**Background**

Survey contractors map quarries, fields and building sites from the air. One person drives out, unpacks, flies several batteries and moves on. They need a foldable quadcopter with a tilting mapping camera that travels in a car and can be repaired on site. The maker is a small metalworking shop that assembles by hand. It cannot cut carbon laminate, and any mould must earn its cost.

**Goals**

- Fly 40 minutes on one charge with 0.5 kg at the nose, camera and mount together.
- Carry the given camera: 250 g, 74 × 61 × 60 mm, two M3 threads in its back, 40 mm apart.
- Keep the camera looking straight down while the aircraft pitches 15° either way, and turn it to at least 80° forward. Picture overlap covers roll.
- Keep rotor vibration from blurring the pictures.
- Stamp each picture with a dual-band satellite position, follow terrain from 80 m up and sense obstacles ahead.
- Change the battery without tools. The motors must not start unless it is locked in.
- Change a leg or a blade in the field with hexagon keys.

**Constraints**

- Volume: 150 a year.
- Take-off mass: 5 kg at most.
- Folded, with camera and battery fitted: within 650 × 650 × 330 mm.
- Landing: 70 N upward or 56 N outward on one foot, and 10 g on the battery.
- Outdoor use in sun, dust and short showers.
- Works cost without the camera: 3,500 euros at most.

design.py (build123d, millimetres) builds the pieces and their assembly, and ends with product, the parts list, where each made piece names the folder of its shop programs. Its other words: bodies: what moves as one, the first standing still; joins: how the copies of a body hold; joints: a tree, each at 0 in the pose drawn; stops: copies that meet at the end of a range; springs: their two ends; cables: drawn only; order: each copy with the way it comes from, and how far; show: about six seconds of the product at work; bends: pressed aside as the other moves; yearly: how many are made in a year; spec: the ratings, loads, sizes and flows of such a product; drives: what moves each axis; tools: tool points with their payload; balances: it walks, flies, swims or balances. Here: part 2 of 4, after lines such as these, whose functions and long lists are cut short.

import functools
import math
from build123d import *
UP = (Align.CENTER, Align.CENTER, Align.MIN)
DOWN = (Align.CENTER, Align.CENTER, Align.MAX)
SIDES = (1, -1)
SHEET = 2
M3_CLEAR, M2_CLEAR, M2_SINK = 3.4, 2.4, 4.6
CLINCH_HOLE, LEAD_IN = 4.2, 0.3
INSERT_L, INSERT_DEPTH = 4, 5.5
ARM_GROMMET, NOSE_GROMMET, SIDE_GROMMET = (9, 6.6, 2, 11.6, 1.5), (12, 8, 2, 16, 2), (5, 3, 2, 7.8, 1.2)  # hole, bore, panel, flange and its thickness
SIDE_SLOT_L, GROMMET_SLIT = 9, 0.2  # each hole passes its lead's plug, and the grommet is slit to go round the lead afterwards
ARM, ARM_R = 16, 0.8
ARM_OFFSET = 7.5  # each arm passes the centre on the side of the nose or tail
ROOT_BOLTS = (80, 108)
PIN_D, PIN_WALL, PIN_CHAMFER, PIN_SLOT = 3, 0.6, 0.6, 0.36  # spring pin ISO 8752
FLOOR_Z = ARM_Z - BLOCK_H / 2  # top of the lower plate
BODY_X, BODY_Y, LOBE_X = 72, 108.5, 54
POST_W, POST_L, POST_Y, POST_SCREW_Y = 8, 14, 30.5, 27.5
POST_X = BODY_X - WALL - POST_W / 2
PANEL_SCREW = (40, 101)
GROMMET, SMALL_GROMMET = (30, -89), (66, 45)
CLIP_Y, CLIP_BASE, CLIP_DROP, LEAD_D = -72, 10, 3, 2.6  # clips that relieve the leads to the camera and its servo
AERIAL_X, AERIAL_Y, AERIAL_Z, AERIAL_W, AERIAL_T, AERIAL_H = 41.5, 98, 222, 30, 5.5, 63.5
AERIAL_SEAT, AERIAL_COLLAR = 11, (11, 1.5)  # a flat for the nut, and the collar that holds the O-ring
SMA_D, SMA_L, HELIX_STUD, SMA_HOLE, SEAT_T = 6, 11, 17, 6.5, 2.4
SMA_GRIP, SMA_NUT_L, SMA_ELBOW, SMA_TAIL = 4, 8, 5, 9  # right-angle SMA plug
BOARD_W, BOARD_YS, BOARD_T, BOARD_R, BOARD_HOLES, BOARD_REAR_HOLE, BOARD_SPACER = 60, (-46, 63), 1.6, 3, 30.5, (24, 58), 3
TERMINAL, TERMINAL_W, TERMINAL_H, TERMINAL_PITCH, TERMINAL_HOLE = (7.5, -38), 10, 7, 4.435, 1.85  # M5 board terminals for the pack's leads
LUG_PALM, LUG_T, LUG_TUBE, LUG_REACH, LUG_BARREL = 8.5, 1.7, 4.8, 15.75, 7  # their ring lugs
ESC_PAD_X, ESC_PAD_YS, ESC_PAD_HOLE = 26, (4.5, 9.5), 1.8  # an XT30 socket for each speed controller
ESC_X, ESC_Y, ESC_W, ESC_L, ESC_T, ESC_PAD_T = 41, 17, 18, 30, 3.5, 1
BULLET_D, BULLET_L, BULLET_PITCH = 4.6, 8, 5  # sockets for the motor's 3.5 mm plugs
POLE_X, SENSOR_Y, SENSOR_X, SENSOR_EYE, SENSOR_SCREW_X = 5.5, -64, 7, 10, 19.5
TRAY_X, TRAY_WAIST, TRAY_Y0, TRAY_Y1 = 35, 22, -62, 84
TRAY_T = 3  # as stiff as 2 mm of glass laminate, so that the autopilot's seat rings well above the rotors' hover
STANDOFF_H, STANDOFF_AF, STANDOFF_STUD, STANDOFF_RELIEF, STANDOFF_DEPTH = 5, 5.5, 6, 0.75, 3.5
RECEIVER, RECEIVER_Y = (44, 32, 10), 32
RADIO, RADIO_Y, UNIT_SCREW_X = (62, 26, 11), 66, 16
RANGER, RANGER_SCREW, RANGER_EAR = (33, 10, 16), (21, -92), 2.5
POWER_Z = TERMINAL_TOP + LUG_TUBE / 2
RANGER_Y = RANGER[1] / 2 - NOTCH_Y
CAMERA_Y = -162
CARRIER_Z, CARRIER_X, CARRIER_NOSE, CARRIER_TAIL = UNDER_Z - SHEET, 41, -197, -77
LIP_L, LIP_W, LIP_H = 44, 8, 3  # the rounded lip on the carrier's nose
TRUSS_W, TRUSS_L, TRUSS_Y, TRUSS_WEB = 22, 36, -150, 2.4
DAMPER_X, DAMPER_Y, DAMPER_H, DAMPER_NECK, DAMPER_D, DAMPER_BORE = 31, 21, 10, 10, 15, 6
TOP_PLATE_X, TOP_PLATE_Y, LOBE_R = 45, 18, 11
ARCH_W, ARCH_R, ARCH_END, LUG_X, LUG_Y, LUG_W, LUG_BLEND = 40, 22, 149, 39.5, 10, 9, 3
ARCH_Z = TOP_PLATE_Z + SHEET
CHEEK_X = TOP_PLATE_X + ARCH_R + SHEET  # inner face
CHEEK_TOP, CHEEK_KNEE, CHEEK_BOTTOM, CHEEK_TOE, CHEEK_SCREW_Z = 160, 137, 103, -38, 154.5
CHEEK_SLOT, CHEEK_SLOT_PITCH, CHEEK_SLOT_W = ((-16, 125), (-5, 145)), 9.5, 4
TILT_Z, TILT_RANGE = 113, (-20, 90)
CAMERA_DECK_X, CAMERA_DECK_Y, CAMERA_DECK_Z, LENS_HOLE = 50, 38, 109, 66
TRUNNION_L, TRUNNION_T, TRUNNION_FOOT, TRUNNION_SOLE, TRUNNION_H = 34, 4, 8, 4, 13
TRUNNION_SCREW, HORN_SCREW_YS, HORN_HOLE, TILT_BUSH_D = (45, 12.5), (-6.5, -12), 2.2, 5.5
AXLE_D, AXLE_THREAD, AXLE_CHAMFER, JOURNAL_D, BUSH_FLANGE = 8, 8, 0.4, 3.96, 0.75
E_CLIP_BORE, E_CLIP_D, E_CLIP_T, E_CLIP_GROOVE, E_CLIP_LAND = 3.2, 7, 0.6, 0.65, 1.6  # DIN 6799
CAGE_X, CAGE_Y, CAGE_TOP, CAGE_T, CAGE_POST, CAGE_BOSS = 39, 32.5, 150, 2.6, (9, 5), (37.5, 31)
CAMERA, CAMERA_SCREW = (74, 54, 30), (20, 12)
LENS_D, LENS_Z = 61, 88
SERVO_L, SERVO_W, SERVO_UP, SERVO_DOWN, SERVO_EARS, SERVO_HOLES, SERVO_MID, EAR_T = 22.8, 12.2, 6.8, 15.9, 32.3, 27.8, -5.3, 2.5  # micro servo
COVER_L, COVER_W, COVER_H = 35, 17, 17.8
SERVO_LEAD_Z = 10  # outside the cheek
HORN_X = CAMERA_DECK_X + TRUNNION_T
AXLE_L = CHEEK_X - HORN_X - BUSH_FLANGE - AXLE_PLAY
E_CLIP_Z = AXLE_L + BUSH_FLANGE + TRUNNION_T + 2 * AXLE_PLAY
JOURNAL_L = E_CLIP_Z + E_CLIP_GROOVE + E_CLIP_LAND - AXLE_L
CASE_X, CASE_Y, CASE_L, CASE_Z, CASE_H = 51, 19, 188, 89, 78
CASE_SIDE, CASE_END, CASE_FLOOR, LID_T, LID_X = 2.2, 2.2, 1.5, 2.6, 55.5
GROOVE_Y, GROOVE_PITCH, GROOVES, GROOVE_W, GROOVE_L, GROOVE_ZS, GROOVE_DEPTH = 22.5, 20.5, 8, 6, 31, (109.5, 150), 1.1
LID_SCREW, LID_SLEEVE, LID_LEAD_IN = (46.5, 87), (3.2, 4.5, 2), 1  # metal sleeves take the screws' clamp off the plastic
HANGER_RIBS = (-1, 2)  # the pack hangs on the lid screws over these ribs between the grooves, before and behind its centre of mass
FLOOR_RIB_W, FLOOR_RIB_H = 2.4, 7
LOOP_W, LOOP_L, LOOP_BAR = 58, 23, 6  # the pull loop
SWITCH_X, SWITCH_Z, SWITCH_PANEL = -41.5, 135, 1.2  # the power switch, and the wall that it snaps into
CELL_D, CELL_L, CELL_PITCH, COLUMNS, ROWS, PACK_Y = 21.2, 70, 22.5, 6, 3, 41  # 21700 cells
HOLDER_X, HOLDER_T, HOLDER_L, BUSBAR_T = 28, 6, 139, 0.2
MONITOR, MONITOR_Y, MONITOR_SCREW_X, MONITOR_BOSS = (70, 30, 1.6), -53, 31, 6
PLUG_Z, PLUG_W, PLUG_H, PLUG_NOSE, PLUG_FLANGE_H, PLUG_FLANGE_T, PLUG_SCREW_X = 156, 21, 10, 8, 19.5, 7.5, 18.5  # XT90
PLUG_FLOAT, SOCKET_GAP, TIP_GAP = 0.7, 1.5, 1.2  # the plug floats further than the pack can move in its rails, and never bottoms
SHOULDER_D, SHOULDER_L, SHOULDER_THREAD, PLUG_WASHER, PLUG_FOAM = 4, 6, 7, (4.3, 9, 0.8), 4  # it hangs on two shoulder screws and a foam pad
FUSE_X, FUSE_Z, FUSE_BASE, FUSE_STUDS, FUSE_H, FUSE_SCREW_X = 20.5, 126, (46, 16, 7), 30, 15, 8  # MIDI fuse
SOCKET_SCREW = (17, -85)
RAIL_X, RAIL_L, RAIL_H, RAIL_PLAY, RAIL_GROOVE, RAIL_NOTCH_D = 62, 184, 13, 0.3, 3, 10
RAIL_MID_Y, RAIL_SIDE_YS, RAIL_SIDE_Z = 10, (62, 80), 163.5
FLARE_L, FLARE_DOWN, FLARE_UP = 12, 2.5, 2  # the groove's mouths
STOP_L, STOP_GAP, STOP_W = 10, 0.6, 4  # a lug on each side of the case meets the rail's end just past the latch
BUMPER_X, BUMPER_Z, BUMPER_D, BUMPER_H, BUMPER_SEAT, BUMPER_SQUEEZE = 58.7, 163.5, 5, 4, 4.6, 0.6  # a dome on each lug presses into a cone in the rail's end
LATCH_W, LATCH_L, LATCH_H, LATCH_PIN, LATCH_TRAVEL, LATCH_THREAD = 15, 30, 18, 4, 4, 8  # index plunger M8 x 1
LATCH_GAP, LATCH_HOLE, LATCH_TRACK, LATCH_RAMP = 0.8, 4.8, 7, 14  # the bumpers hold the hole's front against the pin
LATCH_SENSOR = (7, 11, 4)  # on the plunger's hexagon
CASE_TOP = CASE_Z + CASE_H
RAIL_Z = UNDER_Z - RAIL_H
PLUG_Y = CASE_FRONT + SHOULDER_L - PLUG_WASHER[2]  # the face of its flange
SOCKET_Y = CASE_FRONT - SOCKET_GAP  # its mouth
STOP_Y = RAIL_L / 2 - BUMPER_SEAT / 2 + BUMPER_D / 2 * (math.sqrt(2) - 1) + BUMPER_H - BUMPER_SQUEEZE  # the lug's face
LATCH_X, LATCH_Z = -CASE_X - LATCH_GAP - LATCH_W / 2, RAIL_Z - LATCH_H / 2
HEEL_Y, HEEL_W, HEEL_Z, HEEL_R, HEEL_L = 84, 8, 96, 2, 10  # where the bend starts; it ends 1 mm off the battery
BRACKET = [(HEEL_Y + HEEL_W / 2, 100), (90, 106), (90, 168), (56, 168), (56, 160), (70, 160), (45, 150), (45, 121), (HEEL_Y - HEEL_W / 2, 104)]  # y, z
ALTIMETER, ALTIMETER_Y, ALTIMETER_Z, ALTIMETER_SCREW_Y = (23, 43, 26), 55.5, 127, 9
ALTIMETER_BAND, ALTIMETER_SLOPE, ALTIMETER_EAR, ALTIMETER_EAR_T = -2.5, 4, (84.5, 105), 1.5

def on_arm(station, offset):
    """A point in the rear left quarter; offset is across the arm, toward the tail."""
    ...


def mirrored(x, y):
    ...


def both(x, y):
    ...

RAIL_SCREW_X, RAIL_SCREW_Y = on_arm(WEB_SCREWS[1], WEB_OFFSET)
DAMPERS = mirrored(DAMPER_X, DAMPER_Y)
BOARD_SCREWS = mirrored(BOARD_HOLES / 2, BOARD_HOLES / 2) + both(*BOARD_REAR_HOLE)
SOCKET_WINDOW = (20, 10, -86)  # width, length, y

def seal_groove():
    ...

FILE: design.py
def make_blade_antenna():
    groove = seal_groove()
    with BuildPart() as antenna:
        with BuildSketch(Plane.XZ) as face:
            Rectangle(AERIAL_W, AERIAL_H, align=(Align.CENTER, Align.MIN))
            fillet(face.vertices().group_by(Axis.Y)[-1], 3)
        extrude(amount=AERIAL_T / 2, both=True)
        fillet(antenna.edges().filter_by(lambda e: e.center().Z > 1 and abs(e.center().Y) > 1), 0.7)
        with BuildSketch(Plane.XZ.offset(-AERIAL_T / 2)):  # the element's housing on its back
            with Locations((0, AERIAL_H - 14.5)):
                RectangleRounded(AERIAL_W - 2, 26, 2)
        extrude(amount=-2.5)
        Cylinder(AERIAL_COLLAR[0] / 2, AERIAL_COLLAR[1], align=UP)
        add(groove, mode=Mode.SUBTRACT)
        Cylinder(SMA_D / 2, SMA_L, align=DOWN)
    return antenna.part


COAX_DROP = SMA_NUT_L - SMA_GRIP + SMA_ELBOW / 2


def make_coax_plug():
    """z = 0 meets the end of the bulkhead; the lead leaves along +x."""
    with BuildPart() as plug:
        with BuildSketch(Plane.XY.offset(SMA_GRIP)):
            RegularPolygon(4, 6, major_radius=False, rotation=30)
        extrude(amount=-SMA_NUT_L)
        Cylinder(SMA_D / 2, SMA_GRIP, align=UP, mode=Mode.SUBTRACT)
        with Locations((0, 0, -COAX_DROP)):
            Box(6, 6, SMA_ELBOW)
            Cylinder(1.7, SMA_TAIL, rotation=(0, 90, 0), align=UP)
    return plug.part


# ---------------------------------------------------------------- electronics


def make_power_board():
    front, rear = BOARD_YS
    with BuildPart() as board:
        with BuildSketch():
            with Locations((0, (front + rear) / 2)):
                RectangleRounded(BOARD_W, rear - front, BOARD_R)
            with Locations(*BOARD_SCREWS):
                Circle(1.6, mode=Mode.SUBTRACT)
            with Locations(*both(*TERMINAL)):
                with GridLocations(TERMINAL_PITCH, TERMINAL_PITCH, 3, 3):
                    Circle(TERMINAL_HOLE / 2, mode=Mode.SUBTRACT)
            with Locations(*[p for y in ESC_PAD_YS for p in mirrored(ESC_PAD_X, y)]):
                Circle(ESC_PAD_HOLE / 2, mode=Mode.SUBTRACT)
        extrude(amount=BOARD_T)
    return board.part


def make_power_terminal():
    """z = 0 stands on the board."""
    with BuildPart() as terminal:
        Box(TERMINAL_W, TERMINAL_W, TERMINAL_H, align=UP)
        with GridLocations(TERMINAL_PITCH, TERMINAL_PITCH, 3, 3):
            Box(TERMINAL_W - 2 * TERMINAL_PITCH, TERMINAL_W - 2 * TERMINAL_PITCH, 2.5, align=DOWN)
        with Locations((0, 0, TERMINAL_H)):
            Hole(2.5, TERMINAL_H - 1)
    return terminal.part


def make_ring_lug():
    """Its palm lies on z = 0, and the lead leaves along +x."""
    neck = LUG_REACH - LUG_BARREL
    with BuildPart() as lug:
        with BuildSketch():
            Circle(LUG_PALM / 2)
            Rectangle(LUG_PALM / 2 + 0.1, LUG_PALM, align=(Align.MIN, Align.CENTER))
            Circle(2.65, mode=Mode.SUBTRACT)
        extrude(amount=LUG_T)
        for x, width, height, r in ((LUG_PALM / 2, LUG_PALM, LUG_T, 0.3), (LUG_PALM / 2 + 0.7, LUG_PALM, LUG_T, 0.3), (neck, LUG_TUBE, LUG_TUBE, 2.3)):
            with BuildSketch(Plane.YZ.offset(x)):
                with Locations((0, height / 2)):
                    RectangleRounded(width, height, r)
        loft(ruled=True)
        with Locations(Location((neck, 0, LUG_TUBE / 2), (0, 90, 0))):
            Cylinder(LUG_TUBE / 2, LUG_BARREL, align=UP)
    return lug.part


BULLET_Z = ESC_T + BULLET_D / 2 - 0.3


def make_speed_controller():
    """Its heat spreader lies on z = 0; supply pads at -y, phase sockets at +y."""
    with BuildPart() as controller:
        Box(ESC_W, ESC_L, ESC_T, align=UP)
        fillet(controller.edges().filter_by(Axis.Z), 1.5)
        with Locations((0, 1, ESC_T)):
            with GridLocations(5.4, 5.4, 3, 2):
                Box(4.4, 4.4, 1, align=UP)
        with BuildSketch(Plane.XZ.offset(-ESC_L / 2)):
            with Locations((0, BULLET_Z)):
                with GridLocations(BULLET_PITCH, 0, 3, 1):
                    Circle(BULLET_D / 2)
                    Circle(1.75, mode=Mode.SUBTRACT)
        extrude(amount=BULLET_L)
    return controller.part


def make_pad(width, length, height):
    with BuildPart() as pad:
        Box(width, length, height, align=UP)
    return pad.part


def make_current_sensor():
    """The battery's positive lead passes through its eye, lug and all."""
    with BuildPart() as sensor:
        with Locations((SENSOR_X, 0)):
            Box(SENSOR_EYE + 6, 10, POWER_Z - FLOOR_Z + SENSOR_EYE / 2 + 3, align=UP)
        with Locations((SENSOR_SCREW_X - 2, 0)):
            Box(12, 15, 8, align=UP)
        with Locations(Location((SENSOR_X, 0, POWER_Z - FLOOR_Z), (90, 0, 0))):
            Cylinder(SENSOR_EYE / 2, 10, mode=Mode.SUBTRACT)
        with Locations(*[(SENSOR_SCREW_X, s * 4) for s in SIDES]):
            Cylinder(1.5, 6, align=UP, mode=Mode.SUBTRACT)
    return sensor.part


UNIT_SCREWS = both(UNIT_SCREW_X, RECEIVER_Y) + both(UNIT_SCREW_X, RADIO_Y)


def make_tray():
    with BuildPart() as tray:
        with BuildSketch() as plan:
            with Locations((0, (TRAY_Y0 + TRAY_Y1) / 2)):
                Rectangle(2 * TRAY_X, TRAY_Y1 - TRAY_Y0)
            with Locations((0, POST_SCREW_Y), (0, -POST_SCREW_Y)):
                Rectangle(2 * POST_X + 7, 11)
            with Locations(*both(TRAY_WAIST + TRAY_X / 2, 0)):  # a finger's way to the speed controllers' supply plugs
                Rectangle(TRAY_X, 2 * POST_SCREW_Y - 11, mode=Mode.SUBTRACT)
            fillet(plan.vertices(), 3)
            with Locations(*mirrored(POST_X, POST_SCREW_Y), *UNIT_SCREWS):
                Circle(M3_CLEAR / 2, mode=Mode.SUBTRACT)
            with Locations((5, 6)):
                RectangleRounded(20, 14, 4, mode=Mode.SUBTRACT)
        extrude(amount=TRAY_T)
    return tray.part


def make_unit(size, screw_x=None, fins=0):
    """A cased electronic unit with a row of sockets in each side."""
    width, length, height = size
    with BuildPart() as unit:
        Box(width, length, height, align=UP)
        fillet(unit.edges().filter_by(Axis.Z), 2.5)
        chamfer(unit.edges().group_by(Axis.Z)[-1], 0.8)
        with Locations(*[(0, s * length / 2, height / 2) for s in SIDES]):
            with GridLocations(width / 3.4, 0, 3, 1):
                Box(8, 1.6, 4.2, mode=Mode.SUBTRACT)
        with Locations(*[(s * width / 2, 0, height / 2) for s in SIDES]):
            with GridLocations(0, 10, 1, int(length // 10)):
                Box(1.6, 7, 4.2, mode=Mode.SUBTRACT)
        if fins:
            with Locations((0, 0, height)):
                with GridLocations(4, 0, fins, 1):
                    Box(2, length - 6, 3, mode=Mode.SUBTRACT)
        if screw_x:
            with Locations(*both(screw_x, 0)):
                Cylinder(1.5, 6, align=UP, mode=Mode.SUBTRACT)
    return unit.part


def make_range_sensor():
    with BuildPart() as sensor:
        Box(*RANGER, align=UP)
        fillet(sensor.edges().filter_by(Axis.Y), 1)
        with BuildSketch():
            with Locations((0, RANGER_SCREW[1] - RANGER_Y)):
                SlotCenterToCenter(2 * RANGER_SCREW[0], 7)
                with Locations(*both(RANGER_SCREW[0], 0)):
                    Circle(M3_CLEAR / 2, mode=Mode.SUBTRACT)
        extrude(amount=RANGER_EAR)
    return sensor.part


# ---------------------------------------------------------------- camera mount


def make_nose_carrier():
    half = [(46, CARRIER_TAIL), (46, -95), (LOBE_X + 1, -100), (LOBE_X + 1, -BODY_Y - 3), (CARRIER_X, -132), (CARRIER_X, CARRIER_NOSE + 7), (CARRIER_X - 7, CARRIER_NOSE)]
    with BuildSketch() as truss:
        with Locations((0, TRUSS_Y)):
            with GridLocations(TRUSS_W, TRUSS_L, 2, 2):
                Rectangle(TRUSS_W - TRUSS_WEB, TRUSS_L - TRUSS_WEB)
                for s in SIDES:
                    Rectangle(TRUSS_WEB, math.hypot(TRUSS_W, TRUSS_L), rotation=s * math.degrees(math.atan2(TRUSS_W, TRUSS_L)), mode=Mode.SUBTRACT)
        fillet(truss.vertices(), 0.8)
    with BuildPart() as carrier:
        with BuildSketch() as plan:
            Polygon(*reversed(half + [(-x, y) for x, y in reversed(half)]), align=None)
            fillet(plan.vertices(), 3)
            add(truss.sketch, mode=Mode.SUBTRACT)
            with Locations(*[(x, y + CAMERA_Y) for x, y in DAMPERS]):
                Circle(DAMPER_NECK / 2, mode=Mode.SUBTRACT)
            with Locations(*both(PANEL_SCREW[0], -PANEL_SCREW[1]), *both(*SOCKET_SCREW)):
                Circle(M3_CLEAR / 2, mode=Mode.SUBTRACT)
            with Locations(*both(*GROMMET)):
                Circle(NOSE_GROMMET[3] / 2 + 0.5, mode=Mode.SUBTRACT)
            with Locations((0, SOCKET_WINDOW[2])):
                RectangleRounded(*SOCKET_WINDOW[:2], 2, mode=Mode.SUBTRACT)
        extrude(amount=SHEET)
    return carrier.part


def make_carrier_lip():
    with BuildPart() as lip:
        Box(LIP_L, LIP_W, LIP_H, align=UP)
        fillet(lip.edges().filter_by(Axis.Z), LIP_H)
        fillet(lip.edges().group_by(Axis.Z)[-1], LIP_H - 0.6)
    return lip.part


def make_damper():
    """z = 0 stands on the carrier."""
    neck, lip, bore = DAMPER_NECK / 2, DAMPER_D / 2, DAMPER_BORE / 2
    with BuildPart() as damper:
        with BuildSketch(Plane.XZ):
            with BuildLine():
                Polyline((6, 0), (neck, 0), (neck, -SHEET), (lip, -SHEET), (lip, -SHEET - 1.2), (lip - 0.6, -SHEET - 1.8), (bore, -SHEET - 1.8), (bore, 1))
                ThreePointArc((bore, 1), (5.2, DAMPER_H / 2), (bore, DAMPER_H - 1))
                top = DAMPER_H + SHEET
                Polyline((bore, DAMPER_H - 1), (bore, top + 1.8), (lip - 0.6, top + 1.8), (lip, top + 1.2), (lip, top), (neck, top), (neck, DAMPER_H), (6, DAMPER_H))
                ThreePointArc((6, DAMPER_H), (7.2, DAMPER_H / 2), (6, 0))
            make_face()
        revolve(axis=Axis.Z)
    return damper.part


def make_damper_plate():
    with BuildPart() as plate:
        with BuildSketch() as plan:
            Rectangle(2 * TOP_PLATE_X, 2 * TOP_PLATE_Y - 6)
            Rectangle(2 * DAMPER_X, 2 * TOP_PLATE_Y)
            with Locations(*DAMPERS):
                Circle(LOBE_R)
            fillet([v for v in plan.vertices() if abs(abs(v.Y) - TOP_PLATE_Y) < 0.01 and abs(v.X) < DAMPER_X], 6)
            fillet([v for v in plan.vertices() if abs(abs(v.Y) - TOP_PLATE_Y + 3) < 0.01], 1.5)
            with Locations(*DAMPERS):
                Circle(DAMPER_NECK / 2, mode=Mode.SUBTRACT)
            with Locations(*mirrored(LUG_X, LUG_Y)):
                Circle(CLINCH_HOLE / 2, mode=Mode.SUBTRACT)
        extrude(amount=SHEET)
    return plate.part


def arch_lugs():
    """The two ears that lie flat on the damper plate, blended into the arch's edge."""
    with BuildSketch() as lugs:
        with Locations((LUG_X, LUG_Y), (LUG_X, -LUG_Y)):
            Circle(LUG_W / 2)
            Rectangle(TOP_PLATE_X - LUG_X, LUG_W, align=(Align.MIN, Align.CENTER))
        with Locations((TOP_PLATE_X, LUG_Y), (TOP_PLATE_X, -LUG_Y)):
            Rectangle(LUG_BLEND, LUG_W + 2 * LUG_BLEND, align=(Align.MAX, Align.CENTER))
        with Locations(*[(TOP_PLATE_X - LUG_BLEND, s * LUG_Y + t * (LUG_W / 2 + LUG_BLEND)) for s in SIDES for t in SIDES]):
            Circle(LUG_BLEND, mode=Mode.SUBTRACT)
        with Locations((LUG_X, LUG_Y), (LUG_X, -LUG_Y)):
            Circle(M3_CLEAR / 2, mode=Mode.SUBTRACT)
    return lugs.sketch


def make_arch():
    """z = 0 lies on the damper plate."""
    outer, lugs = ARCH_R + SHEET, arch_lugs()
    with BuildPart() as arch:
        with BuildSketch(Plane.XZ):
            with Locations((TOP_PLATE_X, -ARCH_R)):
                Circle(outer)
                Circle(ARCH_R, mode=Mode.SUBTRACT)
                Rectangle(outer, outer, align=(Align.MIN, Align.MIN), mode=Mode.INTERSECT)
            with Locations((TOP_PLATE_X + ARCH_R, -ARCH_R)):
                Rectangle(SHEET, ARCH_Z - ARCH_R - ARCH_END, align=(Align.MIN, Align.MAX))
        extrude(amount=ARCH_W / 2, both=True)
        extrude(lugs, SHEET)
        with Locations(*[Location((CHEEK_X, s * LUG_Y, CHEEK_SCREW_Z - ARCH_Z), (0, 90, 0)) for s in SIDES]):
            Cylinder(CLINCH_HOLE / 2, 3 * SHEET, mode=Mode.SUBTRACT)
    return arch.part


SERVO_SCREWS = [SERVO_MID + s * SERVO_HOLES / 2 for s in SIDES]


def cheek_outline():
    """Its x runs along the aircraft and its y upward, both from the tilt axis."""
    half = ARCH_W / 2
    with BuildSketch() as plan:
        with Locations((0, -TILT_Z)):
            Polygon((half, CHEEK_TOP), (-half, CHEEK_TOP), (-half, CHEEK_KNEE), (CHEEK_TOE, CHEEK_BOTTOM), (half - 4, CHEEK_BOTTOM), (half, CHEEK_KNEE), align=None)
        fillet(plan.vertices().group_by(Axis.Y)[0], 7)
        fillet([v for v in plan.vertices() if abs(v.Y - CHEEK_KNEE + TILT_Z) < 0.01], 20)
        fillet(plan.vertices().group_by(Axis.Y)[-1], 1)
        (y0, z0), (y1, z1) = CHEEK_SLOT
        with Locations(*[((y0 + y1) / 2 + k * CHEEK_SLOT_PITCH, (z0 + z1) / 2 - TILT_Z) for k in range(3)]):
            SlotCenterToCenter(math.hypot(y1 - y0, z1 - z0), CHEEK_SLOT_W, math.degrees(math.atan2(z1 - z0, y1 - y0)), mode=Mode.SUBTRACT)
        with Locations(*both(LUG_Y, CHEEK_SCREW_Z - TILT_Z)):
            Circle(M3_CLEAR / 2, mode=Mode.SUBTRACT)
    return plan.sketch


def make_servo_cheek():
    outline = cheek_outline()
    with BuildPart() as cheek:
        with BuildSketch():
            add(outline)
            with Locations((SERVO_MID, 0)):
                Rectangle(SERVO_L + 0.3, SERVO_W + 0.4, mode=Mode.SUBTRACT)
            with Locations((SERVO_MID, 0)):
                SlotCenterToCenter(SERVO_HOLES, LEAD_D + 0.2, mode=Mode.SUBTRACT)  # for the screws, and the lead as the servo goes in
        extrude(amount=SHEET)
    return cheek.part


def make_idle_cheek():
    outline = cheek_outline()
    with BuildPart() as cheek:
        with BuildSketch():
            add(outline)
            Circle(1.6, mode=Mode.SUBTRACT)
        extrude(amount=SHEET)
    return cheek.part


def make_servo_case():
    """The output points to +z; z = 0 is the underside of its ears."""
    with BuildPart() as case:
        with Locations((SERVO_MID, 0, -SERVO_DOWN)):
            Box(SERVO_L, SERVO_W, SERVO_UP + SERVO_DOWN, align=UP)
        fillet(case.edges().filter_by(Axis.Z), 0.6)
        with BuildSketch():
            with Locations((SERVO_MID, 0)):
                RectangleRounded(SERVO_EARS, SERVO_W, 1)
            with Locations(*[(x, 0) for x in SERVO_SCREWS]):
                Circle(M2_CLEAR / 2, mode=Mode.SUBTRACT)
        extrude(amount=EAR_T)
        with Locations((0, 0, SERVO_UP)):
            Cylinder(5.8, 4, align=UP)
        with Locations((-6.6, 0, SERVO_UP)):
            Cylinder(2.8, 4, align=UP)
        with Locations((0, 0, SERVO_UP + 4)):
            Hole(2.45, 3)
    return case.part


HORN_FACE, HORN_T = CHEEK_X - HORN_X, 2.5


def make_servo_output():  # spline and horn
    with BuildPart() as output:
        with Locations((0, 0, HORN_FACE)):
            Cylinder(2.4, HORN_FACE - SERVO_UP - 1.1, align=DOWN)
            Cylinder(4.5, HORN_T, align=DOWN)
            Cylinder(TILT_BUSH_D / 2 - 0.03, 1.5, align=UP)
        with BuildSketch(Plane.XY.offset(HORN_FACE)):
            SlotCenterPoint((HORN_SCREW_YS[1] / 2, 0), (0, 0), 6)
        extrude(amount=-HORN_T)
        with Locations(*[(x, 0, HORN_FACE) for x in HORN_SCREW_YS]):
            Hole(1, HORN_T)
    return output.part


def make_servo_cover():
    """z = 0 lies on the cheek; it is open below, and slides down over the servo and its lead."""
    with BuildPart() as cover:
        with BuildSketch():
            RectangleRounded(COVER_L, COVER_W, 1.5)
        extrude(amount=COVER_H)
        with Locations((0, SERVO_W / 2 + 0.3)):
            Box(SERVO_L + 0.5, COVER_W, SERVO_DOWN - SHEET + 2, align=(Align.CENTER, Align.MAX, Align.MIN), mode=Mode.SUBTRACT)
        with Locations(*both(SERVO_HOLES / 2, 0)):
            Cylinder(0.9, 7, align=UP, mode=Mode.SUBTRACT)
        with Locations((COVER_L / 2, 2.5, SERVO_LEAD_Z)):  # the lead's way
            Box(14, COVER_W, 4, align=(Align.CENTER, Align.MAX, Align.CENTER), mode=Mode.SUBTRACT)
        with Locations((-COVER_L / 2, -3.5, COVER_H / 2)):
            Box(2, 1.8, 13, mode=Mode.SUBTRACT)
    return cover.part


def make_tilt_axle():
    """z = 0 bears on the idle cheek."""
    with BuildPart() as axle:
        Cylinder(AXLE_D / 2, AXLE_L, align=UP)
        Cylinder(JOURNAL_D / 2, AXLE_L + JOURNAL_L, align=UP)
        chamfer(axle.edges().group_by(Axis.Z)[-1], AXLE_CHAMFER)
        with BuildSketch(Plane.XY.offset(E_CLIP_Z)):
            Circle(JOURNAL_D / 2)
            Circle(E_CLIP_BORE / 2, mode=Mode.SUBTRACT)
        extrude(amount=E_CLIP_GROOVE, mode=Mode.SUBTRACT)
        Cylinder(1.5, AXLE_THREAD, align=UP, mode=Mode.SUBTRACT)
        Cylinder(1.25, AXLE_THREAD + 1, align=UP, mode=Mode.SUBTRACT)
    return axle.part


def make_axle_clip():
    """Its mouth points to +x."""
    with BuildPart() as clip:
        with BuildSketch():
            Circle(E_CLIP_D / 2)
            Circle(E_CLIP_BORE / 2, mode=Mode.SUBTRACT)
            Rectangle(E_CLIP_D, 0.85 * E_CLIP_BORE, align=(Align.MIN, Align.CENTER), mode=Mode.SUBTRACT)
        extrude(amount=E_CLIP_T)
    return clip.part


def make_tilt_bush():
    with BuildPart() as bush:
        Cylinder(TILT_BUSH_D / 2, 4 - BUSH_FLANGE, align=DOWN)
        Cylinder(4.75, BUSH_FLANGE, align=UP)
        Cylinder(2, 12, mode=Mode.SUBTRACT)
    return bush.part


TRUNNION_LEDGE = CAMERA_DECK_Z - TILT_Z


def make_trunnion():
    """The origin is on the tilt axis, at the deck's edge; its ledge carries the deck."""
    low = TRUNNION_LEDGE - TRUNNION_SOLE
    with BuildPart() as trunnion:
        with BuildSketch(Plane.XZ):
            Polygon((-TRUNNION_FOOT, low), (TRUNNION_T, low), (TRUNNION_T, low + TRUNNION_H), (0, low + TRUNNION_H), (0, TRUNNION_LEDGE), (-TRUNNION_FOOT, TRUNNION_LEDGE), align=None)
        extrude(amount=TRUNNION_L / 2, both=True)
        with Locations(Location((TRUNNION_T, 0, 0), (0, 90, 0))):
            CounterSinkHole(TILT_BUSH_D / 2, TILT_BUSH_D / 2 + LEAD_IN, TRUNNION_T, 90)
        with Locations(*[Location((0, y, 0), (0, -90, 0)) for y in HORN_SCREW_YS]):
            CounterSinkHole(HORN_HOLE / 2, M2_SINK / 2, TRUNNION_T, 90)
        with Locations(*[(TRUNNION_SCREW[0] - CAMERA_DECK_X, s * TRUNNION_SCREW[1], low) for s in SIDES]):
            Cylinder(M3_CLEAR / 2, TRUNNION_SOLE, align=UP, mode=Mode.SUBTRACT)
    return trunnion.part


def make_camera_deck():
    with BuildPart() as deck:
        with BuildSketch():
            RectangleRounded(2 * CAMERA_DECK_X, 2 * CAMERA_DECK_Y, 12)
            Circle(LENS_HOLE / 2, mode=Mode.SUBTRACT)
            with Locations(*both(CAMERA_DECK_X, 0)):  # room for the axle's end and its clip
                RectangleRounded(7, E_CLIP_D + 2, 1, mode=Mode.SUBTRACT)
            with Locations(*mirrored(*CAGE_BOSS)):
                Circle(M3_CLEAR / 2, mode=Mode.SUBTRACT)
            with Locations(*mirrored(*TRUNNION_SCREW)):
                Circle(CLINCH_HOLE / 2, mode=Mode.SUBTRACT)
        extrude(amount=SHEET)
    return deck.part


CAGE_Z = CAMERA_DECK_Z + SHEET
CAGE_H = CAGE_TOP - CAGE_Z


def make_camera_cage():
    with BuildPart() as cage:
        with BuildSketch(Plane.XY.offset(CAGE_H)):
            RectangleRounded(2 * CAGE_X, 2 * CAGE_Y, 1.5)
            with Locations(*both(28, 0)):
                SlotOverall(48, 2.4, rotation=90, mode=Mode.SUBTRACT)
            with Locations(*mirrored(32.5, 26)):
                SlotOverall(5, 2.6, mode=Mode.SUBTRACT)
            with Locations((0, -10)):
                RectangleRounded(40, 30, 3, mode=Mode.SUBTRACT)
            with Locations(*both(*CAMERA_SCREW)):
                Circle(M3_CLEAR / 2, mode=Mode.SUBTRACT)
        extrude(amount=-CAGE_T)
        with BuildSketch():
            with Locations(*mirrored(CAGE_X - CAGE_POST[0] / 2, CAGE_Y - CAGE_POST[1] / 2)):
                RectangleRounded(*CAGE_POST, 1.5)
        extrude(amount=CAGE_H - CAGE_T)
        with Locations(*mirrored(*CAGE_BOSS)):
            Cylinder(3.8, 8, align=UP)
            with Locations((0, 0, 8)):
                Cone(3.8, 1, 6, align=UP)
            Cylinder(2, INSERT_DEPTH + 1, align=UP, mode=Mode.SUBTRACT)
    return cage.part


def make_camera():
    """z = 0 is its back, which lies against the cage; the lens points down."""
    width, length, height = CAMERA
    reach = CAGE_TOP - CAGE_T - LENS_Z
    with BuildPart() as camera:
        Box(width, length, height, align=DOWN)
        fillet(camera.edges().filter_by(Axis.Z), 1)
        with Locations((0, 0, -1)):  # the grip's ribbed face, between the cage's posts
            Box(2 * (CAGE_X - CAGE_POST[0]) - 1, length + 6, height - 1, align=DOWN)
        with Locations(*[(0, -length / 2 - 3, -6 - 4 * k) for k in range(5)]):
            Box(48, 0.8, 1, mode=Mode.SUBTRACT)
        with Locations((width / 2, -2, -7), (-width / 2, -2, -7)):  # card slot and sockets
            Box(3, 18, 2, mode=Mode.SUBTRACT)
        with Locations((width / 2, -15.5, -10.5)):
            Box(3, 7, 2.2, mode=Mode.SUBTRACT)
        with Locations(*[Location((width / 2, y, z), (0, 90, 0)) for y, z in ((-19, -15), (-19, -22))]):  # two screws of its side cover
            Cylinder(1.6, 0.6, align=UP)
            Box(0.5, 2, 1.2, mode=Mode.SUBTRACT)
        with BuildSketch(Plane.XZ):
            r = LENS_D / 2
            Polygon((0, -height), (0, 3 - reach), (r - 6, 3 - reach), (r - 4, -reach), (r - 1, -reach), (r, 1 - reach), (r, 10 - reach), (r - 1, 10 - reach), (r - 1, 11.5 - reach), (r, 11.5 - reach), (r, -height - 3), (r - 2, -height), align=None)
        revolve(axis=Axis.Z)
        with Locations(*both(*CAMERA_SCREW)):
            Hole(1.5, 7)
    return camera.part


# ---------------------------------------------------------------- battery

HANGER_YS = [GROOVE_Y - CASE_Y + k * GROOVE_PITCH for k in HANGER_RIBS]
LID_SCREWS = [(s * LID_SCREW[0], y) for s in SIDES for y in (-LID_SCREW[1], *HANGER_YS, LID_SCREW[1])]
FLOOR_RIBS = [(k - COLUMNS / 2) * CELL_PITCH for k in range(1, COLUMNS)]

def make_battery_case():
    """The origin is the middle of its underside."""
    inside, front, latch = CASE_X - CASE_SIDE, -CASE_L / 2, LATCH_Z - CASE_Z
    stop, root = RAIL_Z - CASE_Z, CASE_X - GROOVE_DEPTH
    with BuildPart() as case:
        with BuildSketch():
            RectangleRounded(2 * CASE_X, CASE_L, 4)
        extrude(amount=CASE_H)
        with BuildSketch(Plane.XY.offset(CASE_FLOOR)):
            RectangleRounded(2 * inside, CASE_L - 2 * CASE_END, 2)
        extrude(amount=CASE_H, mode=Mode.SUBTRACT)
        for s in SIDES:
            with BuildSketch(Plane.YZ.offset(s * CASE_X)):
                with Locations(*[(GROOVE_Y - CASE_Y, z - CASE_Z) for z in GROOVE_ZS]):
                    with GridLocations(GROOVE_PITCH, 0, GROOVES, 1):
                        SlotOverall(GROOVE_L, GROOVE_W, rotation=90)
                if s < 0:  # a smooth track for the latch's pin
                    with Locations((-CASE_Y, latch)):
                        Rectangle(CASE_L, LATCH_TRACK, align=(Align.MAX, Align.CENTER), mode=Mode.SUBTRACT)
            extrude(amount=-s * GROOVE_DEPTH, mode=Mode.SUBTRACT)
        for x, y in LID_SCREWS:
            s = math.copysign(1, x)
            with BuildSketch(Plane.XZ.offset(-y)):
                Polygon((s * inside, CASE_H), (x - 4 * s, CASE_H), (x - 4 * s, CASE_H - 8), (s * inside, CASE_H - 17), align=None)
            extrude(amount=4, both=True)
        with Locations(*[(x, y, CASE_H) for x, y in LID_SCREWS]):
            Hole(2, INSERT_DEPTH + 1)
        with Locations(*[(s * (HOLDER_X + t * (HOLDER_T / 2 + 1)), PACK_Y - CASE_Y, CASE_FLOOR) for s in SIDES for t in SIDES]):  # tracks for the cell holders
            Box(1.6, HOLDER_L, 2.5, align=UP)
        with Locations((0, PACK_Y - CASE_Y - HOLDER_L / 2 - 0.3, CASE_FLOOR)):  # stops the cells in a hard landing
            Box(2 * inside, 4, 8, align=(Align.CENTER, Align.MAX, Align.MIN))
        with Locations(*[(0, PACK_Y - CASE_Y + y, CASE_FLOOR) for y in FLOOR_RIBS]):
            Box(2 * inside, FLOOR_RIB_W, FLOOR_RIB_H, align=UP)
        with BuildSketch():  # the pull loop
            with Locations((0, CASE_L / 2)):
                RectangleRounded(LOOP_W, 2 * LOOP_L, LOOP_BAR + 8)
                RectangleRounded(LOOP_W - 2 * LOOP_BAR, 2 * (LOOP_L - LOOP_BAR), 8, mode=Mode.SUBTRACT)
                Rectangle(LOOP_W, LOOP_L, align=(Align.CENTER, Align.MIN), mode=Mode.INTERSECT)
        extrude(amount=LOOP_BAR)
        for s in SIDES:  # the lugs that carry the bumpers, and the pads on them that stop the pack
            for y, x, top in ((STOP_Y, RAIL_X, CASE_H), (RAIL_L / 2 + STOP_GAP, CASE_X + STOP_W, CASE_H - FLARE_DOWN)):
                with BuildSketch(Plane.XZ.offset(CASE_Y - y)):
                    Polygon((s * root, top), (s * x, top), (s * x, stop), (s * root, stop - x + root), align=None)
                extrude(amount=-STOP_L)
        with BuildSketch(Plane.XZ.offset(-CASE_L / 2)):  # for the switch
            with Locations((SWITCH_X, SWITCH_Z - CASE_Z)):
                Rectangle(ROCKER_SWITCH_CUT_W, ROCKER_SWITCH_CUT_L)
        extrude(amount=CASE_END, mode=Mode.SUBTRACT)
        with Locations((SWITCH_X, CASE_L / 2 - SWITCH_PANEL, SWITCH_Z - CASE_Z - ROCKER_SWITCH_L)):
            Box(ROCKER_SWITCH_CUT_W, CASE_END - SWITCH_PANEL, CASE_H, align=(Align.CENTER, Align.MAX, Align.MIN), mode=Mode.SUBTRACT)
        with Locations(*[(x, y, CASE_FLOOR) for x, y in both(MONITOR_SCREW_X, MONITOR_Y - CASE_Y)]):
            Cylinder(4, MONITOR_BOSS, align=UP)
            Cylinder(2, MONITOR_BOSS, align=UP, mode=Mode.SUBTRACT)
        for y, length in ((-CASE_Y, 12), (front + CASE_END + LATCH_RAMP / 2, LATCH_RAMP)):  # backing for the latch's hole and ramp
            with BuildSketch(Plane.XZ.offset(-y)):
                Polygon((-inside, latch - 9), (3.5 - inside, latch - 5), (3.5 - inside, latch + 8), (-inside, latch + 8), align=None)
            extrude(amount=length / 2, both=True)
        with Locations(Location((-CASE_X, (LATCH_HOLE - LATCH_PIN) / 2 - CASE_Y, latch), (0, -90, 0))):
            CounterSinkHole(LATCH_HOLE / 2, LATCH_HOLE / 2 + LEAD_IN, LATCH_TRAVEL, 90)
        with BuildSketch(Plane.XY.offset(latch + LATCH_TRACK / 2)) as ramp:  # pushes the pin back as the pack goes in
            Polygon((-CASE_X, front), (LATCH_TRAVEL - CASE_X, front), (-CASE_X, front + LATCH_RAMP), align=None)
        extrude(amount=-LATCH_TRACK, mode=Mode.SUBTRACT)
        extrude(ramp.sketch, 2 * LATCH_TRAVEL, dir=(-0.8, 0, 1), mode=Mode.SUBTRACT)  # its roof slopes, to print without support
        with BuildSketch(Plane.XZ.offset(CASE_L / 2)):  # the plug's notch, which its foam pad closes
            with Locations((0, CASE_H)):
                RectangleRounded(PLUG_W + 2 * PLUG_FLOAT, 2 * (CASE_TOP - PLUG_Z + PLUG_FLOAT) + PLUG_H, 1)
            with Locations(*both(PLUG_SCREW_X, PLUG_Z - CASE_Z)):
                Circle(SHOULDER_D / 2 + PLUG_FLOAT)
            with Locations(*[(FUSE_X + x, z) for x, z in both(FUSE_SCREW_X, FUSE_Z - CASE_Z)]):
                Circle(M3_CLEAR / 2)
        extrude(amount=-CASE_END, mode=Mode.SUBTRACT)
    return case.part


def make_battery_lid():  # its edges run in the rails
    with BuildPart() as lid:
        with BuildSketch() as plan:
            Rectangle(2 * LID_X, CASE_L)
            chamfer(plan.vertices(), 3)
        extrude(amount=LID_T)
        chamfer(lid.edges().group_by(Axis.Z)[-1], 0.7)
        with BuildSketch(Plane.YZ):  # the lead-in under its front edge
            Polygon((-CASE_L / 2, 0), (LID_LEAD_IN - CASE_L / 2, 0), (-CASE_L / 2, LID_LEAD_IN), align=None)
        extrude(amount=LID_X, both=True, mode=Mode.SUBTRACT)
        with Locations((0, 0, LID_T)):
            with GridLocations(38, 44, 2, 4):
                Box(34, 40, 2.6, mode=Mode.SUBTRACT)
        with Locations(*[(x, y, LID_T) for x, y in LID_SCREWS]):
            CounterBoreHole(LID_SLEEVE[1] / 2 + 0.1, 3.2, LID_T - LID_SLEEVE[2])
    return lid.part


CELLS = [((c - (COLUMNS - 1) / 2) * CELL_PITCH, (r - (ROWS - 1) / 2) * CELL_PITCH) for c in range(COLUMNS) for r in range(ROWS)]


def make_cell_holder():
    with BuildPart() as holder:
        with BuildSketch():
            RectangleRounded(HOLDER_L, CASE_H - CASE_FLOOR, 3)
            with Locations(*CELLS):
                Circle(CELL_D / 2 + 0.1, mode=Mode.SUBTRACT)
            with Locations(*[(y, (CASE_FLOOR - CASE_H) / 2) for y in FLOOR_RIBS]):
                Rectangle(FLOOR_RIB_W + 0.6, 2 * FLOOR_RIB_H, mode=Mode.SUBTRACT)
        extrude(amount=HOLDER_T)
    return holder.part


def make_cell():
    with BuildPart() as cell:
        Cylinder(CELL_D / 2, CELL_L - 0.6, align=(Align.CENTER, Align.CENTER, Align.MIN))
        chamfer(cell.edges().filter_by(GeomType.CIRCLE), 0.6)
        Cylinder(5, CELL_L, align=UP)
    return cell.part


def make_busbar(columns):
    with BuildPart() as busbar:
        with BuildSketch():
            RectangleRounded((columns - 1) * CELL_PITCH + 12, (ROWS - 1) * CELL_PITCH + 12, 2)
            if columns > 1:
                with GridLocations(0, CELL_PITCH, 1, ROWS - 1):
                    Rectangle(CELL_PITCH - 12, CELL_PITCH - 12, mode=Mode.SUBTRACT)
        extrude(amount=BUSBAR_T)
    return busbar.part


def make_monitor_board():
    with BuildPart() as board:
        Box(*MONITOR, align=UP)
        with Locations((0, 7, MONITOR[2])):
            with GridLocations(8.4, 0, 6, 1):
                Box(7, 10, 2.3, align=UP)
        with Locations((0, -8, MONITOR[2])):
            Box(18, 6, 6, align=UP)
        with Locations(*both(MONITOR_SCREW_X, 0)):
            Cylinder(1.6, 4, mode=Mode.SUBTRACT)
    return board.part


def make_battery_plug():
    """y = 0 is the face of its flange, which bears on the foam pad."""
    with BuildPart() as plug:
        with BuildSketch(Plane.XZ):
            RectangleRounded(PLUG_W, PLUG_H, 1.2)
        extrude(amount=PLUG_Y - SOCKET_Y + PLUG_NOSE)
        chamfer(plug.faces().sort_by(Axis.Y)[0].edges(), 0.6)
        with BuildSketch(Plane.XZ):
            RectangleRounded(2 * PLUG_SCREW_X + 8, PLUG_FLANGE_H, 3)
            with Locations(*both(PLUG_SCREW_X, 0)):
                Circle(1.5, mode=Mode.SUBTRACT)
        extrude(amount=-PLUG_FLANGE_T)
    return plug.part


def make_plug_pad():  # centres the plug and closes its notch; squeezed by a quarter
    with BuildPart() as pad:
        with BuildSketch():
            RectangleRounded(2 * PLUG_SCREW_X + 12, 2 * (CASE_TOP - PLUG_Z), 2)
            RectangleRounded(PLUG_W, PLUG_H, 1.2, mode=Mode.SUBTRACT)
            with Locations(*both(PLUG_SCREW_X, 0)):
                Circle(SHOULDER_D / 2, mode=Mode.SUBTRACT)
        extrude(amount=PLUG_FOAM)
    return pad.part


def make_bumper():
    with BuildPart() as bumper:
        Cylinder(BUMPER_D / 2, BUMPER_H - BUMPER_D / 2, align=UP)
        with Locations((0, 0, BUMPER_H - BUMPER_D / 2)):
            Sphere(BUMPER_D / 2, 0, 90, align=UP)
    return bumper.part


# The pack's power switch, bought; its rim lies on z = 0
ROCKER_SWITCH_L = 15  # rim length, in front of the panel
ROCKER_SWITCH_W = 10.5  # rim width
ROCKER_SWITCH_RIM = 1.5  # rim thickness
ROCKER_SWITCH_CUT_L = 13.5  # cut-out length
ROCKER_SWITCH_CUT_W = 8.5  # cut-out width
ROCKER_SWITCH_PANEL_MIN = 0.8  # thinnest panel
ROCKER_SWITCH_PANEL_MAX = 2  # thickest panel
ROCKER_SWITCH_DEPTH = 10.5  # body depth behind the panel's front, without the tabs
ROCKER_SWITCH_TILT = 11  # tilt of the rocker to either side
ROCKER_SWITCH_TAB_W = 2.8  # width of the push-on tabs
ROCKER_SWITCH_TAB_L = 6  # length of the tabs
ROCKER_SWITCH_TABS = [[0, 0], [5, 0]]  # tabs' places, x and y


def make_rocker_switch_housing():
    with BuildPart() as housing:
        with Locations((0, 0, ROCKER_SWITCH_RIM / 2)):
            Box(ROCKER_SWITCH_L, ROCKER_SWITCH_W, ROCKER_SWITCH_RIM)
        fillet(housing.edges().filter_by(Axis.Z), 1)
        chamfer(housing.faces().sort_by(Axis.Z)[-1].edges(), 0.5)
        with Locations((0, 0, -ROCKER_SWITCH_DEPTH / 2)):
            Box(ROCKER_SWITCH_CUT_L - 0.3, ROCKER_SWITCH_CUT_W - 0.3, ROCKER_SWITCH_DEPTH)
        with BuildSketch(Plane.XZ):  # snap wedges at both ends; their slopes take every panel thickness
            end = ROCKER_SWITCH_CUT_L / 2 - 0.2
            Polygon((end, -ROCKER_SWITCH_PANEL_MIN), (end + 0.75, -ROCKER_SWITCH_PANEL_MAX - 0.4), (end, -ROCKER_SWITCH_DEPTH * 0.65), align=None)
            mirror(about=Plane.YZ)
        extrude(amount=ROCKER_SWITCH_CUT_W * 0.22, both=True)
        with Locations((0, 0, -2.5 - ROCKER_SWITCH_L / 10)):  # well for the rocker
            Box(ROCKER_SWITCH_CUT_L - 2.3, ROCKER_SWITCH_CUT_W - 1.7, ROCKER_SWITCH_L, align=(Align.CENTER, Align.CENTER, Align.MIN), mode=Mode.SUBTRACT)
        with Locations(Location((0, 0, ROCKER_SWITCH_RIM / 2), (90, 0, 0))):
            Cylinder(0.65, ROCKER_SWITCH_CUT_W - 0.8, mode=Mode.SUBTRACT)  # the rocker's pivots snap in here
        with Locations(*[(x, y, -ROCKER_SWITCH_DEPTH - ROCKER_SWITCH_TAB_L / 2) for x, y in ROCKER_SWITCH_TABS]):
            Box(0.8, ROCKER_SWITCH_TAB_W, ROCKER_SWITCH_TAB_L)
        with Locations(*[Location((x, y, -ROCKER_SWITCH_DEPTH - ROCKER_SWITCH_TAB_L * 0.6), (0, 90, 0)) for x, y in ROCKER_SWITCH_TABS]):
            Cylinder(ROCKER_SWITCH_TAB_W / 7, 2, mode=Mode.SUBTRACT)
    return housing.part


def make_rocker_switch_rocker():
    r, slope = ROCKER_SWITCH_CUT_L / 2 - 1.3, math.tan(math.radians(ROCKER_SWITCH_TILT))
    top = ROCKER_SWITCH_RIM / 2 + 0.3  # height of the V's bottom above the pivot
    with BuildPart() as level:
        with BuildSketch(Plane.XZ):
            Circle(r)
            Polygon((0, top), (r, top + r * slope), (r, -2), (-r, -2), (-r, top + r * slope), align=None, mode=Mode.INTERSECT)
        extrude(amount=ROCKER_SWITCH_CUT_W / 2 - 1, both=True)
        with Locations(Location((0, 0, 0), (90, 0, 0))):
            Cylinder(0.6, ROCKER_SWITCH_CUT_W - 0.9)
        with BuildSketch(Plane(Location((0.55 * r, 0, top + 0.55 * r * slope), (0, -ROCKER_SWITCH_TILT, 0)))):
            Rectangle(r * 0.4, 0.6)  # I: on
        extrude(amount=-0.2, mode=Mode.SUBTRACT)
        with BuildSketch(Plane(Location((-0.55 * r, 0, top + 0.55 * r * slope), (0, ROCKER_SWITCH_TILT, 0)))):
            Circle(r * 0.2)  # O: off
            Circle(r * 0.2 - 0.5, mode=Mode.SUBTRACT)
        extrude(amount=-0.2, mode=Mode.SUBTRACT)
    with BuildPart() as rocker:
        with Locations(Location((0, 0, ROCKER_SWITCH_RIM / 2), (0, -ROCKER_SWITCH_TILT, 0))):
            add(level.part)
    return rocker.part


def make_fuse():
    """z = 0 lies on the case's wall; the leads' lugs go under the two nuts."""
    studs = both(FUSE_STUDS / 2, 0)
    with BuildPart() as fuse:
        Box(*FUSE_BASE, align=UP)
        fillet(fuse.edges().filter_by(Axis.Z), 3)
        with Locations(*studs):
            Cylinder(2.5, FUSE_H, align=UP)
        with Locations((0, 0, FUSE_BASE[2])):
            Box(41, 12, 0.8, align=UP)
            Box(16, 12, 7, align=UP)
        with BuildSketch(Plane.XY.offset(FUSE_BASE[2])):
            with Locations(*studs):
                RegularPolygon(4, 6, major_radius=False, rotation=30)
        extrude(amount=6.5)
        with Locations(*both(FUSE_SCREW_X, 0)):
            Cylinder(1.5, 5, align=UP, mode=Mode.SUBTRACT)
    return fuse.part


SOCKET_LOW = PLUG_Z - PLUG_H / 2 - 2


def make_battery_socket():
    """z = 0 lies under the carrier, y = 0 is its mouth; the solder cups point up."""
    y, mouth = SOCKET_SCREW[1] - SOCKET_Y, (PLUG_W + 0.3, PLUG_H + 0.3)
    with BuildPart() as socket:
        with Locations((0, -8.5, 0)):
            Box(PLUG_W + 4, 17, CARRIER_Z - SOCKET_LOW, align=DOWN)
        with BuildSketch():
            with Locations((0, y)):
                RectangleRounded(2 * SOCKET_SCREW[0] + 8, 10, 3)
            with Locations(*both(SOCKET_SCREW[0], y)):
                Circle(M3_CLEAR / 2, mode=Mode.SUBTRACT)
        extrude(amount=-2.5)
        with BuildSketch():
            with Locations((0, SOCKET_WINDOW[2] - SOCKET_Y)):
                RectangleRounded(SOCKET_WINDOW[0] - 0.5, SOCKET_WINDOW[1] - 0.5, 2)
        extrude(amount=2 * SHEET)
        with BuildSketch(Plane.XZ):
            with Locations((0, PLUG_Z - CARRIER_Z)):
                Rectangle(*mouth)
        extrude(amount=PLUG_NOSE + TIP_GAP, mode=Mode.SUBTRACT)
        chamfer(socket.faces().sort_by(Axis.Y)[-1].inner_wires()[0].edges(), 1)
    return socket.part


RAIL_HOLES = [s * y for y in (RAIL_MID_Y, RAIL_SCREW_Y) for s in SIDES]
RAIL_NUT_X, RAIL_NUT_Y = on_arm(ROOT_BOLTS[0], ARM_OFFSET)
RAIL_NOTCHES = [(RAIL_NUT_X - 1, s * RAIL_NUT_Y) for s in SIDES]  # round the root bolts' nuts
RAIL_LIP_X, RAIL_WEB_X, RAIL_LIP_H = CASE_X + RAIL_PLAY, LID_X + RAIL_PLAY, CASE_TOP - RAIL_Z


def make_rail():
    """z = 0 is its underside; the edge of the battery's lid slides in its groove, which flares at both ends so that one rail serves either side."""
    end, low, high = RAIL_L / 2, RAIL_LIP_H, RAIL_LIP_H + RAIL_GROOVE
    with BuildPart() as rail:
        with BuildSketch(Plane.XZ):
            with Locations((RAIL_LIP_X, 0)):
                Rectangle(RAIL_X - RAIL_LIP_X, RAIL_H, align=Align.MIN)
        extrude(amount=end, both=True)
        with BuildSketch(Plane.YZ.offset(RAIL_LIP_X)):
            mouth = [(end - FLARE_L, low), (end, low - FLARE_DOWN), (end, high + FLARE_UP), (end - FLARE_L, high)]
            Polygon(*mouth, *[(-y, z) for y, z in reversed(mouth)], align=None)
        extrude(amount=RAIL_WEB_X - RAIL_LIP_X, mode=Mode.SUBTRACT)
        with Locations(*[Location((BUMPER_X, s * end, BUMPER_Z - RAIL_Z), (-s * 90, 0, 0)) for s in SIDES]):
            CounterSinkHole(1, BUMPER_SEAT / 2, 3, 90)
        with Locations(*[(x, y, RAIL_LIP_H) for x, y in RAIL_NOTCHES]):
            Cylinder(RAIL_NOTCH_D / 2, RAIL_H, align=UP, mode=Mode.SUBTRACT)
        with Locations(*[(RAIL_SCREW_X, y) for y in RAIL_HOLES]):
            Cylinder(M3_CLEAR / 2, RAIL_H, align=UP, mode=Mode.SUBTRACT)
        with Locations(*[Location((RAIL_X, y, RAIL_SIDE_Z - RAIL_Z), (0, 90, 0)) for y in RAIL_SIDE_YS]):
            Hole(1.5)
    return rail.part


def make_latch_block():
    with BuildPart() as block:
        Box(LATCH_W, LATCH_L, LATCH_H)
        Cylinder(LATCH_THREAD / 2, LATCH_W, rotation=(0, 90, 0), mode=Mode.SUBTRACT)
        with Locations(*[(-RAIL_SCREW_X - LATCH_X, s * RAIL_MID_Y) for s in SIDES]):
            Cylinder(M3_CLEAR / 2, LATCH_H, mode=Mode.SUBTRACT)
    return block.part


def make_latch_body():
    with BuildPart() as body:
        Cylinder(LATCH_THREAD / 2, LATCH_W, align=DOWN)
        chamfer(body.edges().group_by(Axis.Z)[0], 0.6)
        with BuildSketch():
            RegularPolygon(5, 6, major_radius=False)
        extrude(amount=5)
        with Locations((0, 4, 0.5)):  # the sensor, which tells that the pin is out
            Box(*LATCH_SENSOR, align=(Align.CENTER, Align.MIN, Align.MIN))
        Cylinder(LATCH_PIN / 2 + 0.03, 60, mode=Mode.SUBTRACT)
    return body.part


def make_latch_pin():
    low, r, height = 5.3, 9, 17
    with BuildPart() as pin:
        with Locations((0, 0, -LATCH_W - LATCH_TRAVEL)):
            Cylinder(LATCH_PIN / 2, LATCH_W + LATCH_TRAVEL + low + 1, align=UP)
        chamfer(pin.edges().group_by(Axis.Z)[0], 0.3)
        with BuildSketch(Plane.XZ):
            with BuildLine():
                neck = Spline((0.62 * r, low), (0.94 * r, low + 0.55 * height), tangents=((-0.1, 1), (1, 0.9)))
                rim = ThreePointArc(neck @ 1, (r, low + 0.65 * height), (0.93 * r, low + 0.76 * height))
                crown = Spline(rim @ 1, (0, low + height), tangents=((-0.6, 0.5), (-1, 0)))
                Polyline(crown @ 1, (0, low), neck @ 0)
            make_face()
        revolve(axis=Axis.Z)
    return pin.part


ALTIMETER_SCREWS = [(ALTIMETER_Y + 4 + s * ALTIMETER_SCREW_Y, ALTIMETER_Z + ALTIMETER[2] / 2 - 2) for s in SIDES]


def bracket_outline(end):
    """The plate, with the heel's strip down to the height end."""
    with BuildSketch() as plan:
        Polygon(*BRACKET, (HEEL_Y - HEEL_W / 2, end), (HEEL_Y + HEEL_W / 2, end), align=None)
        fillet([v for v in plan.vertices() if v.Y > HEEL_Z + 1], 1.5)
        with Locations((82.5, 151)):
            SlotOverall(12, 3.5, rotation=90, mode=Mode.SUBTRACT)
        with Locations((74, 149.5)):
            SlotOverall(9, 3.5, rotation=90, mode=Mode.SUBTRACT)
        with Locations(*ALTIMETER_SCREWS, *[(y, RAIL_SIDE_Z) for y in RAIL_SIDE_YS]):
            Circle(M3_CLEAR / 2, mode=Mode.SUBTRACT)
        with Locations(ALTIMETER_EAR):
            Circle(CLINCH_HOLE / 2, mode=Mode.SUBTRACT)
    return plan.sketch


def make_altimeter_bracket():
    """Its x and y are the aircraft's y and z; z = 0 lies on the rail, and its heel backs it against the battery in a knock."""
    outline, outer = bracket_outline(HEEL_Z), HEEL_R + SHEET
    with BuildPart() as bracket:
        extrude(outline, SHEET, dir=(0, 0, 1))
        with BuildSketch(Plane.YZ.offset(HEEL_Y)):
            with Locations((HEEL_Z, -HEEL_R)):
                Circle(outer)
                Circle(HEEL_R, mode=Mode.SUBTRACT)
                Rectangle(outer, outer, align=(Align.MAX, Align.MIN), mode=Mode.INTERSECT)
            with Locations((HEEL_Z - HEEL_R, -HEEL_R)):
                Rectangle(SHEET, HEEL_L - HEEL_R, align=Align.MAX)
        extrude(amount=HEEL_W / 2, both=True)
    return bracket.part


def make_altimeter():
    """x = 0 lies on its bracket; two lenses look down."""
    width, length, height = ALTIMETER
    with BuildPart() as unit:
        with BuildSketch() as plan:
            Rectangle(width, length, align=(Align.MIN, Align.CENTER))
            fillet(plan.vertices().group_by(Axis.Y)[0], width / 2 - 0.5)
        extrude(amount=height)
        chamfer(unit.edges().filter_by(Axis.X).group_by(Axis.Y)[-1].sort_by(Axis.Z)[0], 6)
        with BuildSketch(Plane.YZ):  # the top of its round end falls toward the nose
            Polygon((-length / 2, height), (-length / 2, height - ALTIMETER_SLOPE), (ALTIMETER_BAND - 1, height), align=None)
        extrude(amount=width, mode=Mode.SUBTRACT)
        fillet(unit.faces().filter_by(lambda face: face.normal_at().Z > 0.9).edges().filter_by(lambda e: abs(e.center().Y - ALTIMETER_BAND + 1) > 0.1), 1)
        with BuildSketch(Plane.XZ.offset(-ALTIMETER_BAND)):  # the seam between its two shells, and the band behind it
            with Locations((width / 2, height / 2)):
                Rectangle(width + 2, height + 2)
                Rectangle(width - 1.2, height - 1.2, mode=Mode.SUBTRACT)
        extrude(amount=1, mode=Mode.SUBTRACT)
        with BuildSketch(Plane.XZ.offset(-ALTIMETER_BAND)):
            with Locations((0, height / 2)):
                RectangleRounded(width + 0.7, height + 1.4, 1.5, align=(Align.MIN, Align.CENTER))
        extrude(amount=-3.5)
        with BuildSketch(Plane.YZ):  # the ear that reaches down to the heel
            ear = (ALTIMETER_EAR[0] - ALTIMETER_Y, ALTIMETER_EAR[1] - ALTIMETER_Z)
            SlotCenterPoint(((ear[0] + 12) / 2, (ear[1] + 4) / 2), ear, 7)
            with Locations(ear):
                Circle(M3_CLEAR / 2, mode=Mode.SUBTRACT)
        extrude(amount=ALTIMETER_EAR_T)
        with Locations((width / 2, -11), (width / 2, 6)):
            Cylinder(6, 1.5, align=UP, mode=Mode.SUBTRACT)
        with Locations(*[Location((0, y - ALTIMETER_Y, z - ALTIMETER_Z), (0, -90, 0)) for y, z in ALTIMETER_SCREWS]):
            Hole(1.5, 7)
    return unit.part


# ---------------------------------------------------------------- standard parts


@functools.cache
def make_screw(standard, d, length):
    with BuildPart() as screw:
        Cylinder(d / 2, length, align=DOWN)
        chamfer(screw.edges().group_by(Axis.Z)[0], 0.12 * d)
        if standard == "ISO4762":
            top = d
            Cylinder({2: 3.8, 3: 5.5}[d] / 2, top, align=UP)
            chamfer(screw.edges().group_by(Axis.Z)[-1], 0.08 * d)
        elif standard == "ISO10642":
            top = 0
            Cone(d / 2, 1.12 * d, 0.62 * d, align=DOWN)
        else:
            r, top = {2.2: (2.1, 1.8), 2.5: (2.35, 1.4), 3: (2.85, 1.65), 5: (4.75, 2.75)}[d]
            with BuildSketch(Plane.XZ):
                with BuildLine():
                    Polyline((0.45 * d, top), (0, top), (0, 0), (r, 0), (r, 0.15 * top))
                    RadiusArc((r, 0.15 * top), (0.45 * d, top), -r)
                make_face()
            revolve(axis=Axis.Z)
        with BuildSketch(Plane.XY.offset(top)):
            RegularPolygon(d * (0.4 if standard == "ISO4762" else 0.33), 6, major_radius=False)
        extrude(amount=-0.4 * d, mode=Mode.SUBTRACT)
    return screw.part


def make_shoulder_screw():
    """z = 0 is the end of its shoulder."""
    with BuildPart() as screw:
        Cylinder(1.1, 1.5, align=DOWN)
        with Locations((0, 0, -1.5)):
            Cylinder(1.5, SHOULDER_THREAD - 1.5, align=DOWN)
        chamfer(screw.edges().group_by(Axis.Z)[0], 0.3)
        Cylinder(SHOULDER_D / 2, SHOULDER_L, align=UP)
        with Locations((0, 0, SHOULDER_L)):
            Cylinder(3.5, 3, align=UP)
        with BuildSketch(Plane.XY.offset(SHOULDER_L + 3)):
            RegularPolygon(1, 6, major_radius=False)
        extrude(amount=-1.5, mode=Mode.SUBTRACT)
    return screw.part


def make_clinch_nut():
    with BuildPart() as nut:
        Cylinder(3.15, 1.5, align=UP)
        Cylinder(CLINCH_HOLE / 2, 0.9, align=DOWN)
        Cylinder(1.5, 4, mode=Mode.SUBTRACT)
    return nut.part


def make_insert(d):
    with BuildPart() as insert:
        Cylinder((d + 1) / 2, INSERT_L, align=DOWN)
        Cylinder(d / 2, INSERT_L, align=DOWN, mode=Mode.SUBTRACT)
    return insert.part


def make_antenna_nut():
    with BuildPart() as nut:
        with BuildSketch():
            RegularPolygon(5, 6, major_radius=False)
            Circle(SMA_D / 2, mode=Mode.SUBTRACT)
        extrude(amount=3)
    return nut.part


def make_standoff():
    with BuildPart() as standoff:
        Cylinder(0.59 * STANDOFF_AF, STANDOFF_H, align=UP)
        chamfer(standoff.edges().filter_by(GeomType.CIRCLE), 0.08 * STANDOFF_AF)
        with BuildSketch():
            RegularPolygon(STANDOFF_AF / 2, 6, major_radius=False, rotation=30)
        extrude(amount=STANDOFF_H, mode=Mode.INTERSECT)
        with Locations((0, 0, STANDOFF_H)):
            Cylinder(1.5, STANDOFF_DEPTH, align=DOWN, mode=Mode.SUBTRACT)
        Cylinder(1.175, STANDOFF_RELIEF, align=DOWN)
        with Locations((0, 0, -STANDOFF_RELIEF)):
            Cylinder(1.5, STANDOFF_STUD - STANDOFF_RELIEF, align=DOWN)
        chamfer(standoff.edges().group_by(Axis.Z)[0], 0.3)
    return standoff.part


def make_grommet(hole, bore, panel, flange, lip, length=None):
    """z = 0 is the panel's underside; with a length it is for a slot along y."""
    run = (length or hole) - hole
    with BuildPart() as grommet:
        for d, z, height, mode in ((flange, -lip, lip, Mode.ADD), (hole, 0, panel, Mode.ADD), (flange, panel, lip, Mode.ADD), (bore, -lip, panel + 2 * lip, Mode.SUBTRACT)):
            with BuildSketch(Plane.XY.offset(z)):
                SlotCenterToCenter(run, d, rotation=90) if run else Circle(d / 2)
            extrude(amount=height, mode=mode)
        ends = grommet.edges().group_by(Axis.Z)
        fillet(ends[0] + ends[-1], 0.3 * lip)
        Box(GROMMET_SLIT, flange + run, 2 * (panel + lip), align=(Align.CENTER, Align.MIN, Align.CENTER), mode=Mode.SUBTRACT)
    return grommet.part


def make_cable_clip():
    """It hangs from z = 0, and the lead runs along y."""
    with BuildPart() as clip:
        Box(CLIP_BASE, CLIP_BASE, 1, align=DOWN)
        Box(LEAD_D + 2.4, 6, CLIP_DROP + LEAD_D / 2 + 1, align=DOWN)
        with Locations((0, 0, -CLIP_DROP)):
            Cylinder(LEAD_D / 2, 6, rotation=(90, 0, 0), mode=Mode.SUBTRACT)
            Box(0.6 * LEAD_D, 6, LEAD_D, align=DOWN, mode=Mode.SUBTRACT)
    return clip.part


def make_spring_pin():
    with BuildPart() as pin:
        Cylinder(PIN_D / 2, ARM, align=DOWN)
        chamfer(pin.edges().filter_by(GeomType.CIRCLE), PIN_CHAMFER, PIN_WALL / 2)
        Cylinder(PIN_D / 2 - PIN_WALL, ARM, align=DOWN, mode=Mode.SUBTRACT)
        with Locations((0, -PIN_D / 2)):
            Box(PIN_SLOT, PIN_D, ARM, align=DOWN, mode=Mode.SUBTRACT)
    return pin.part
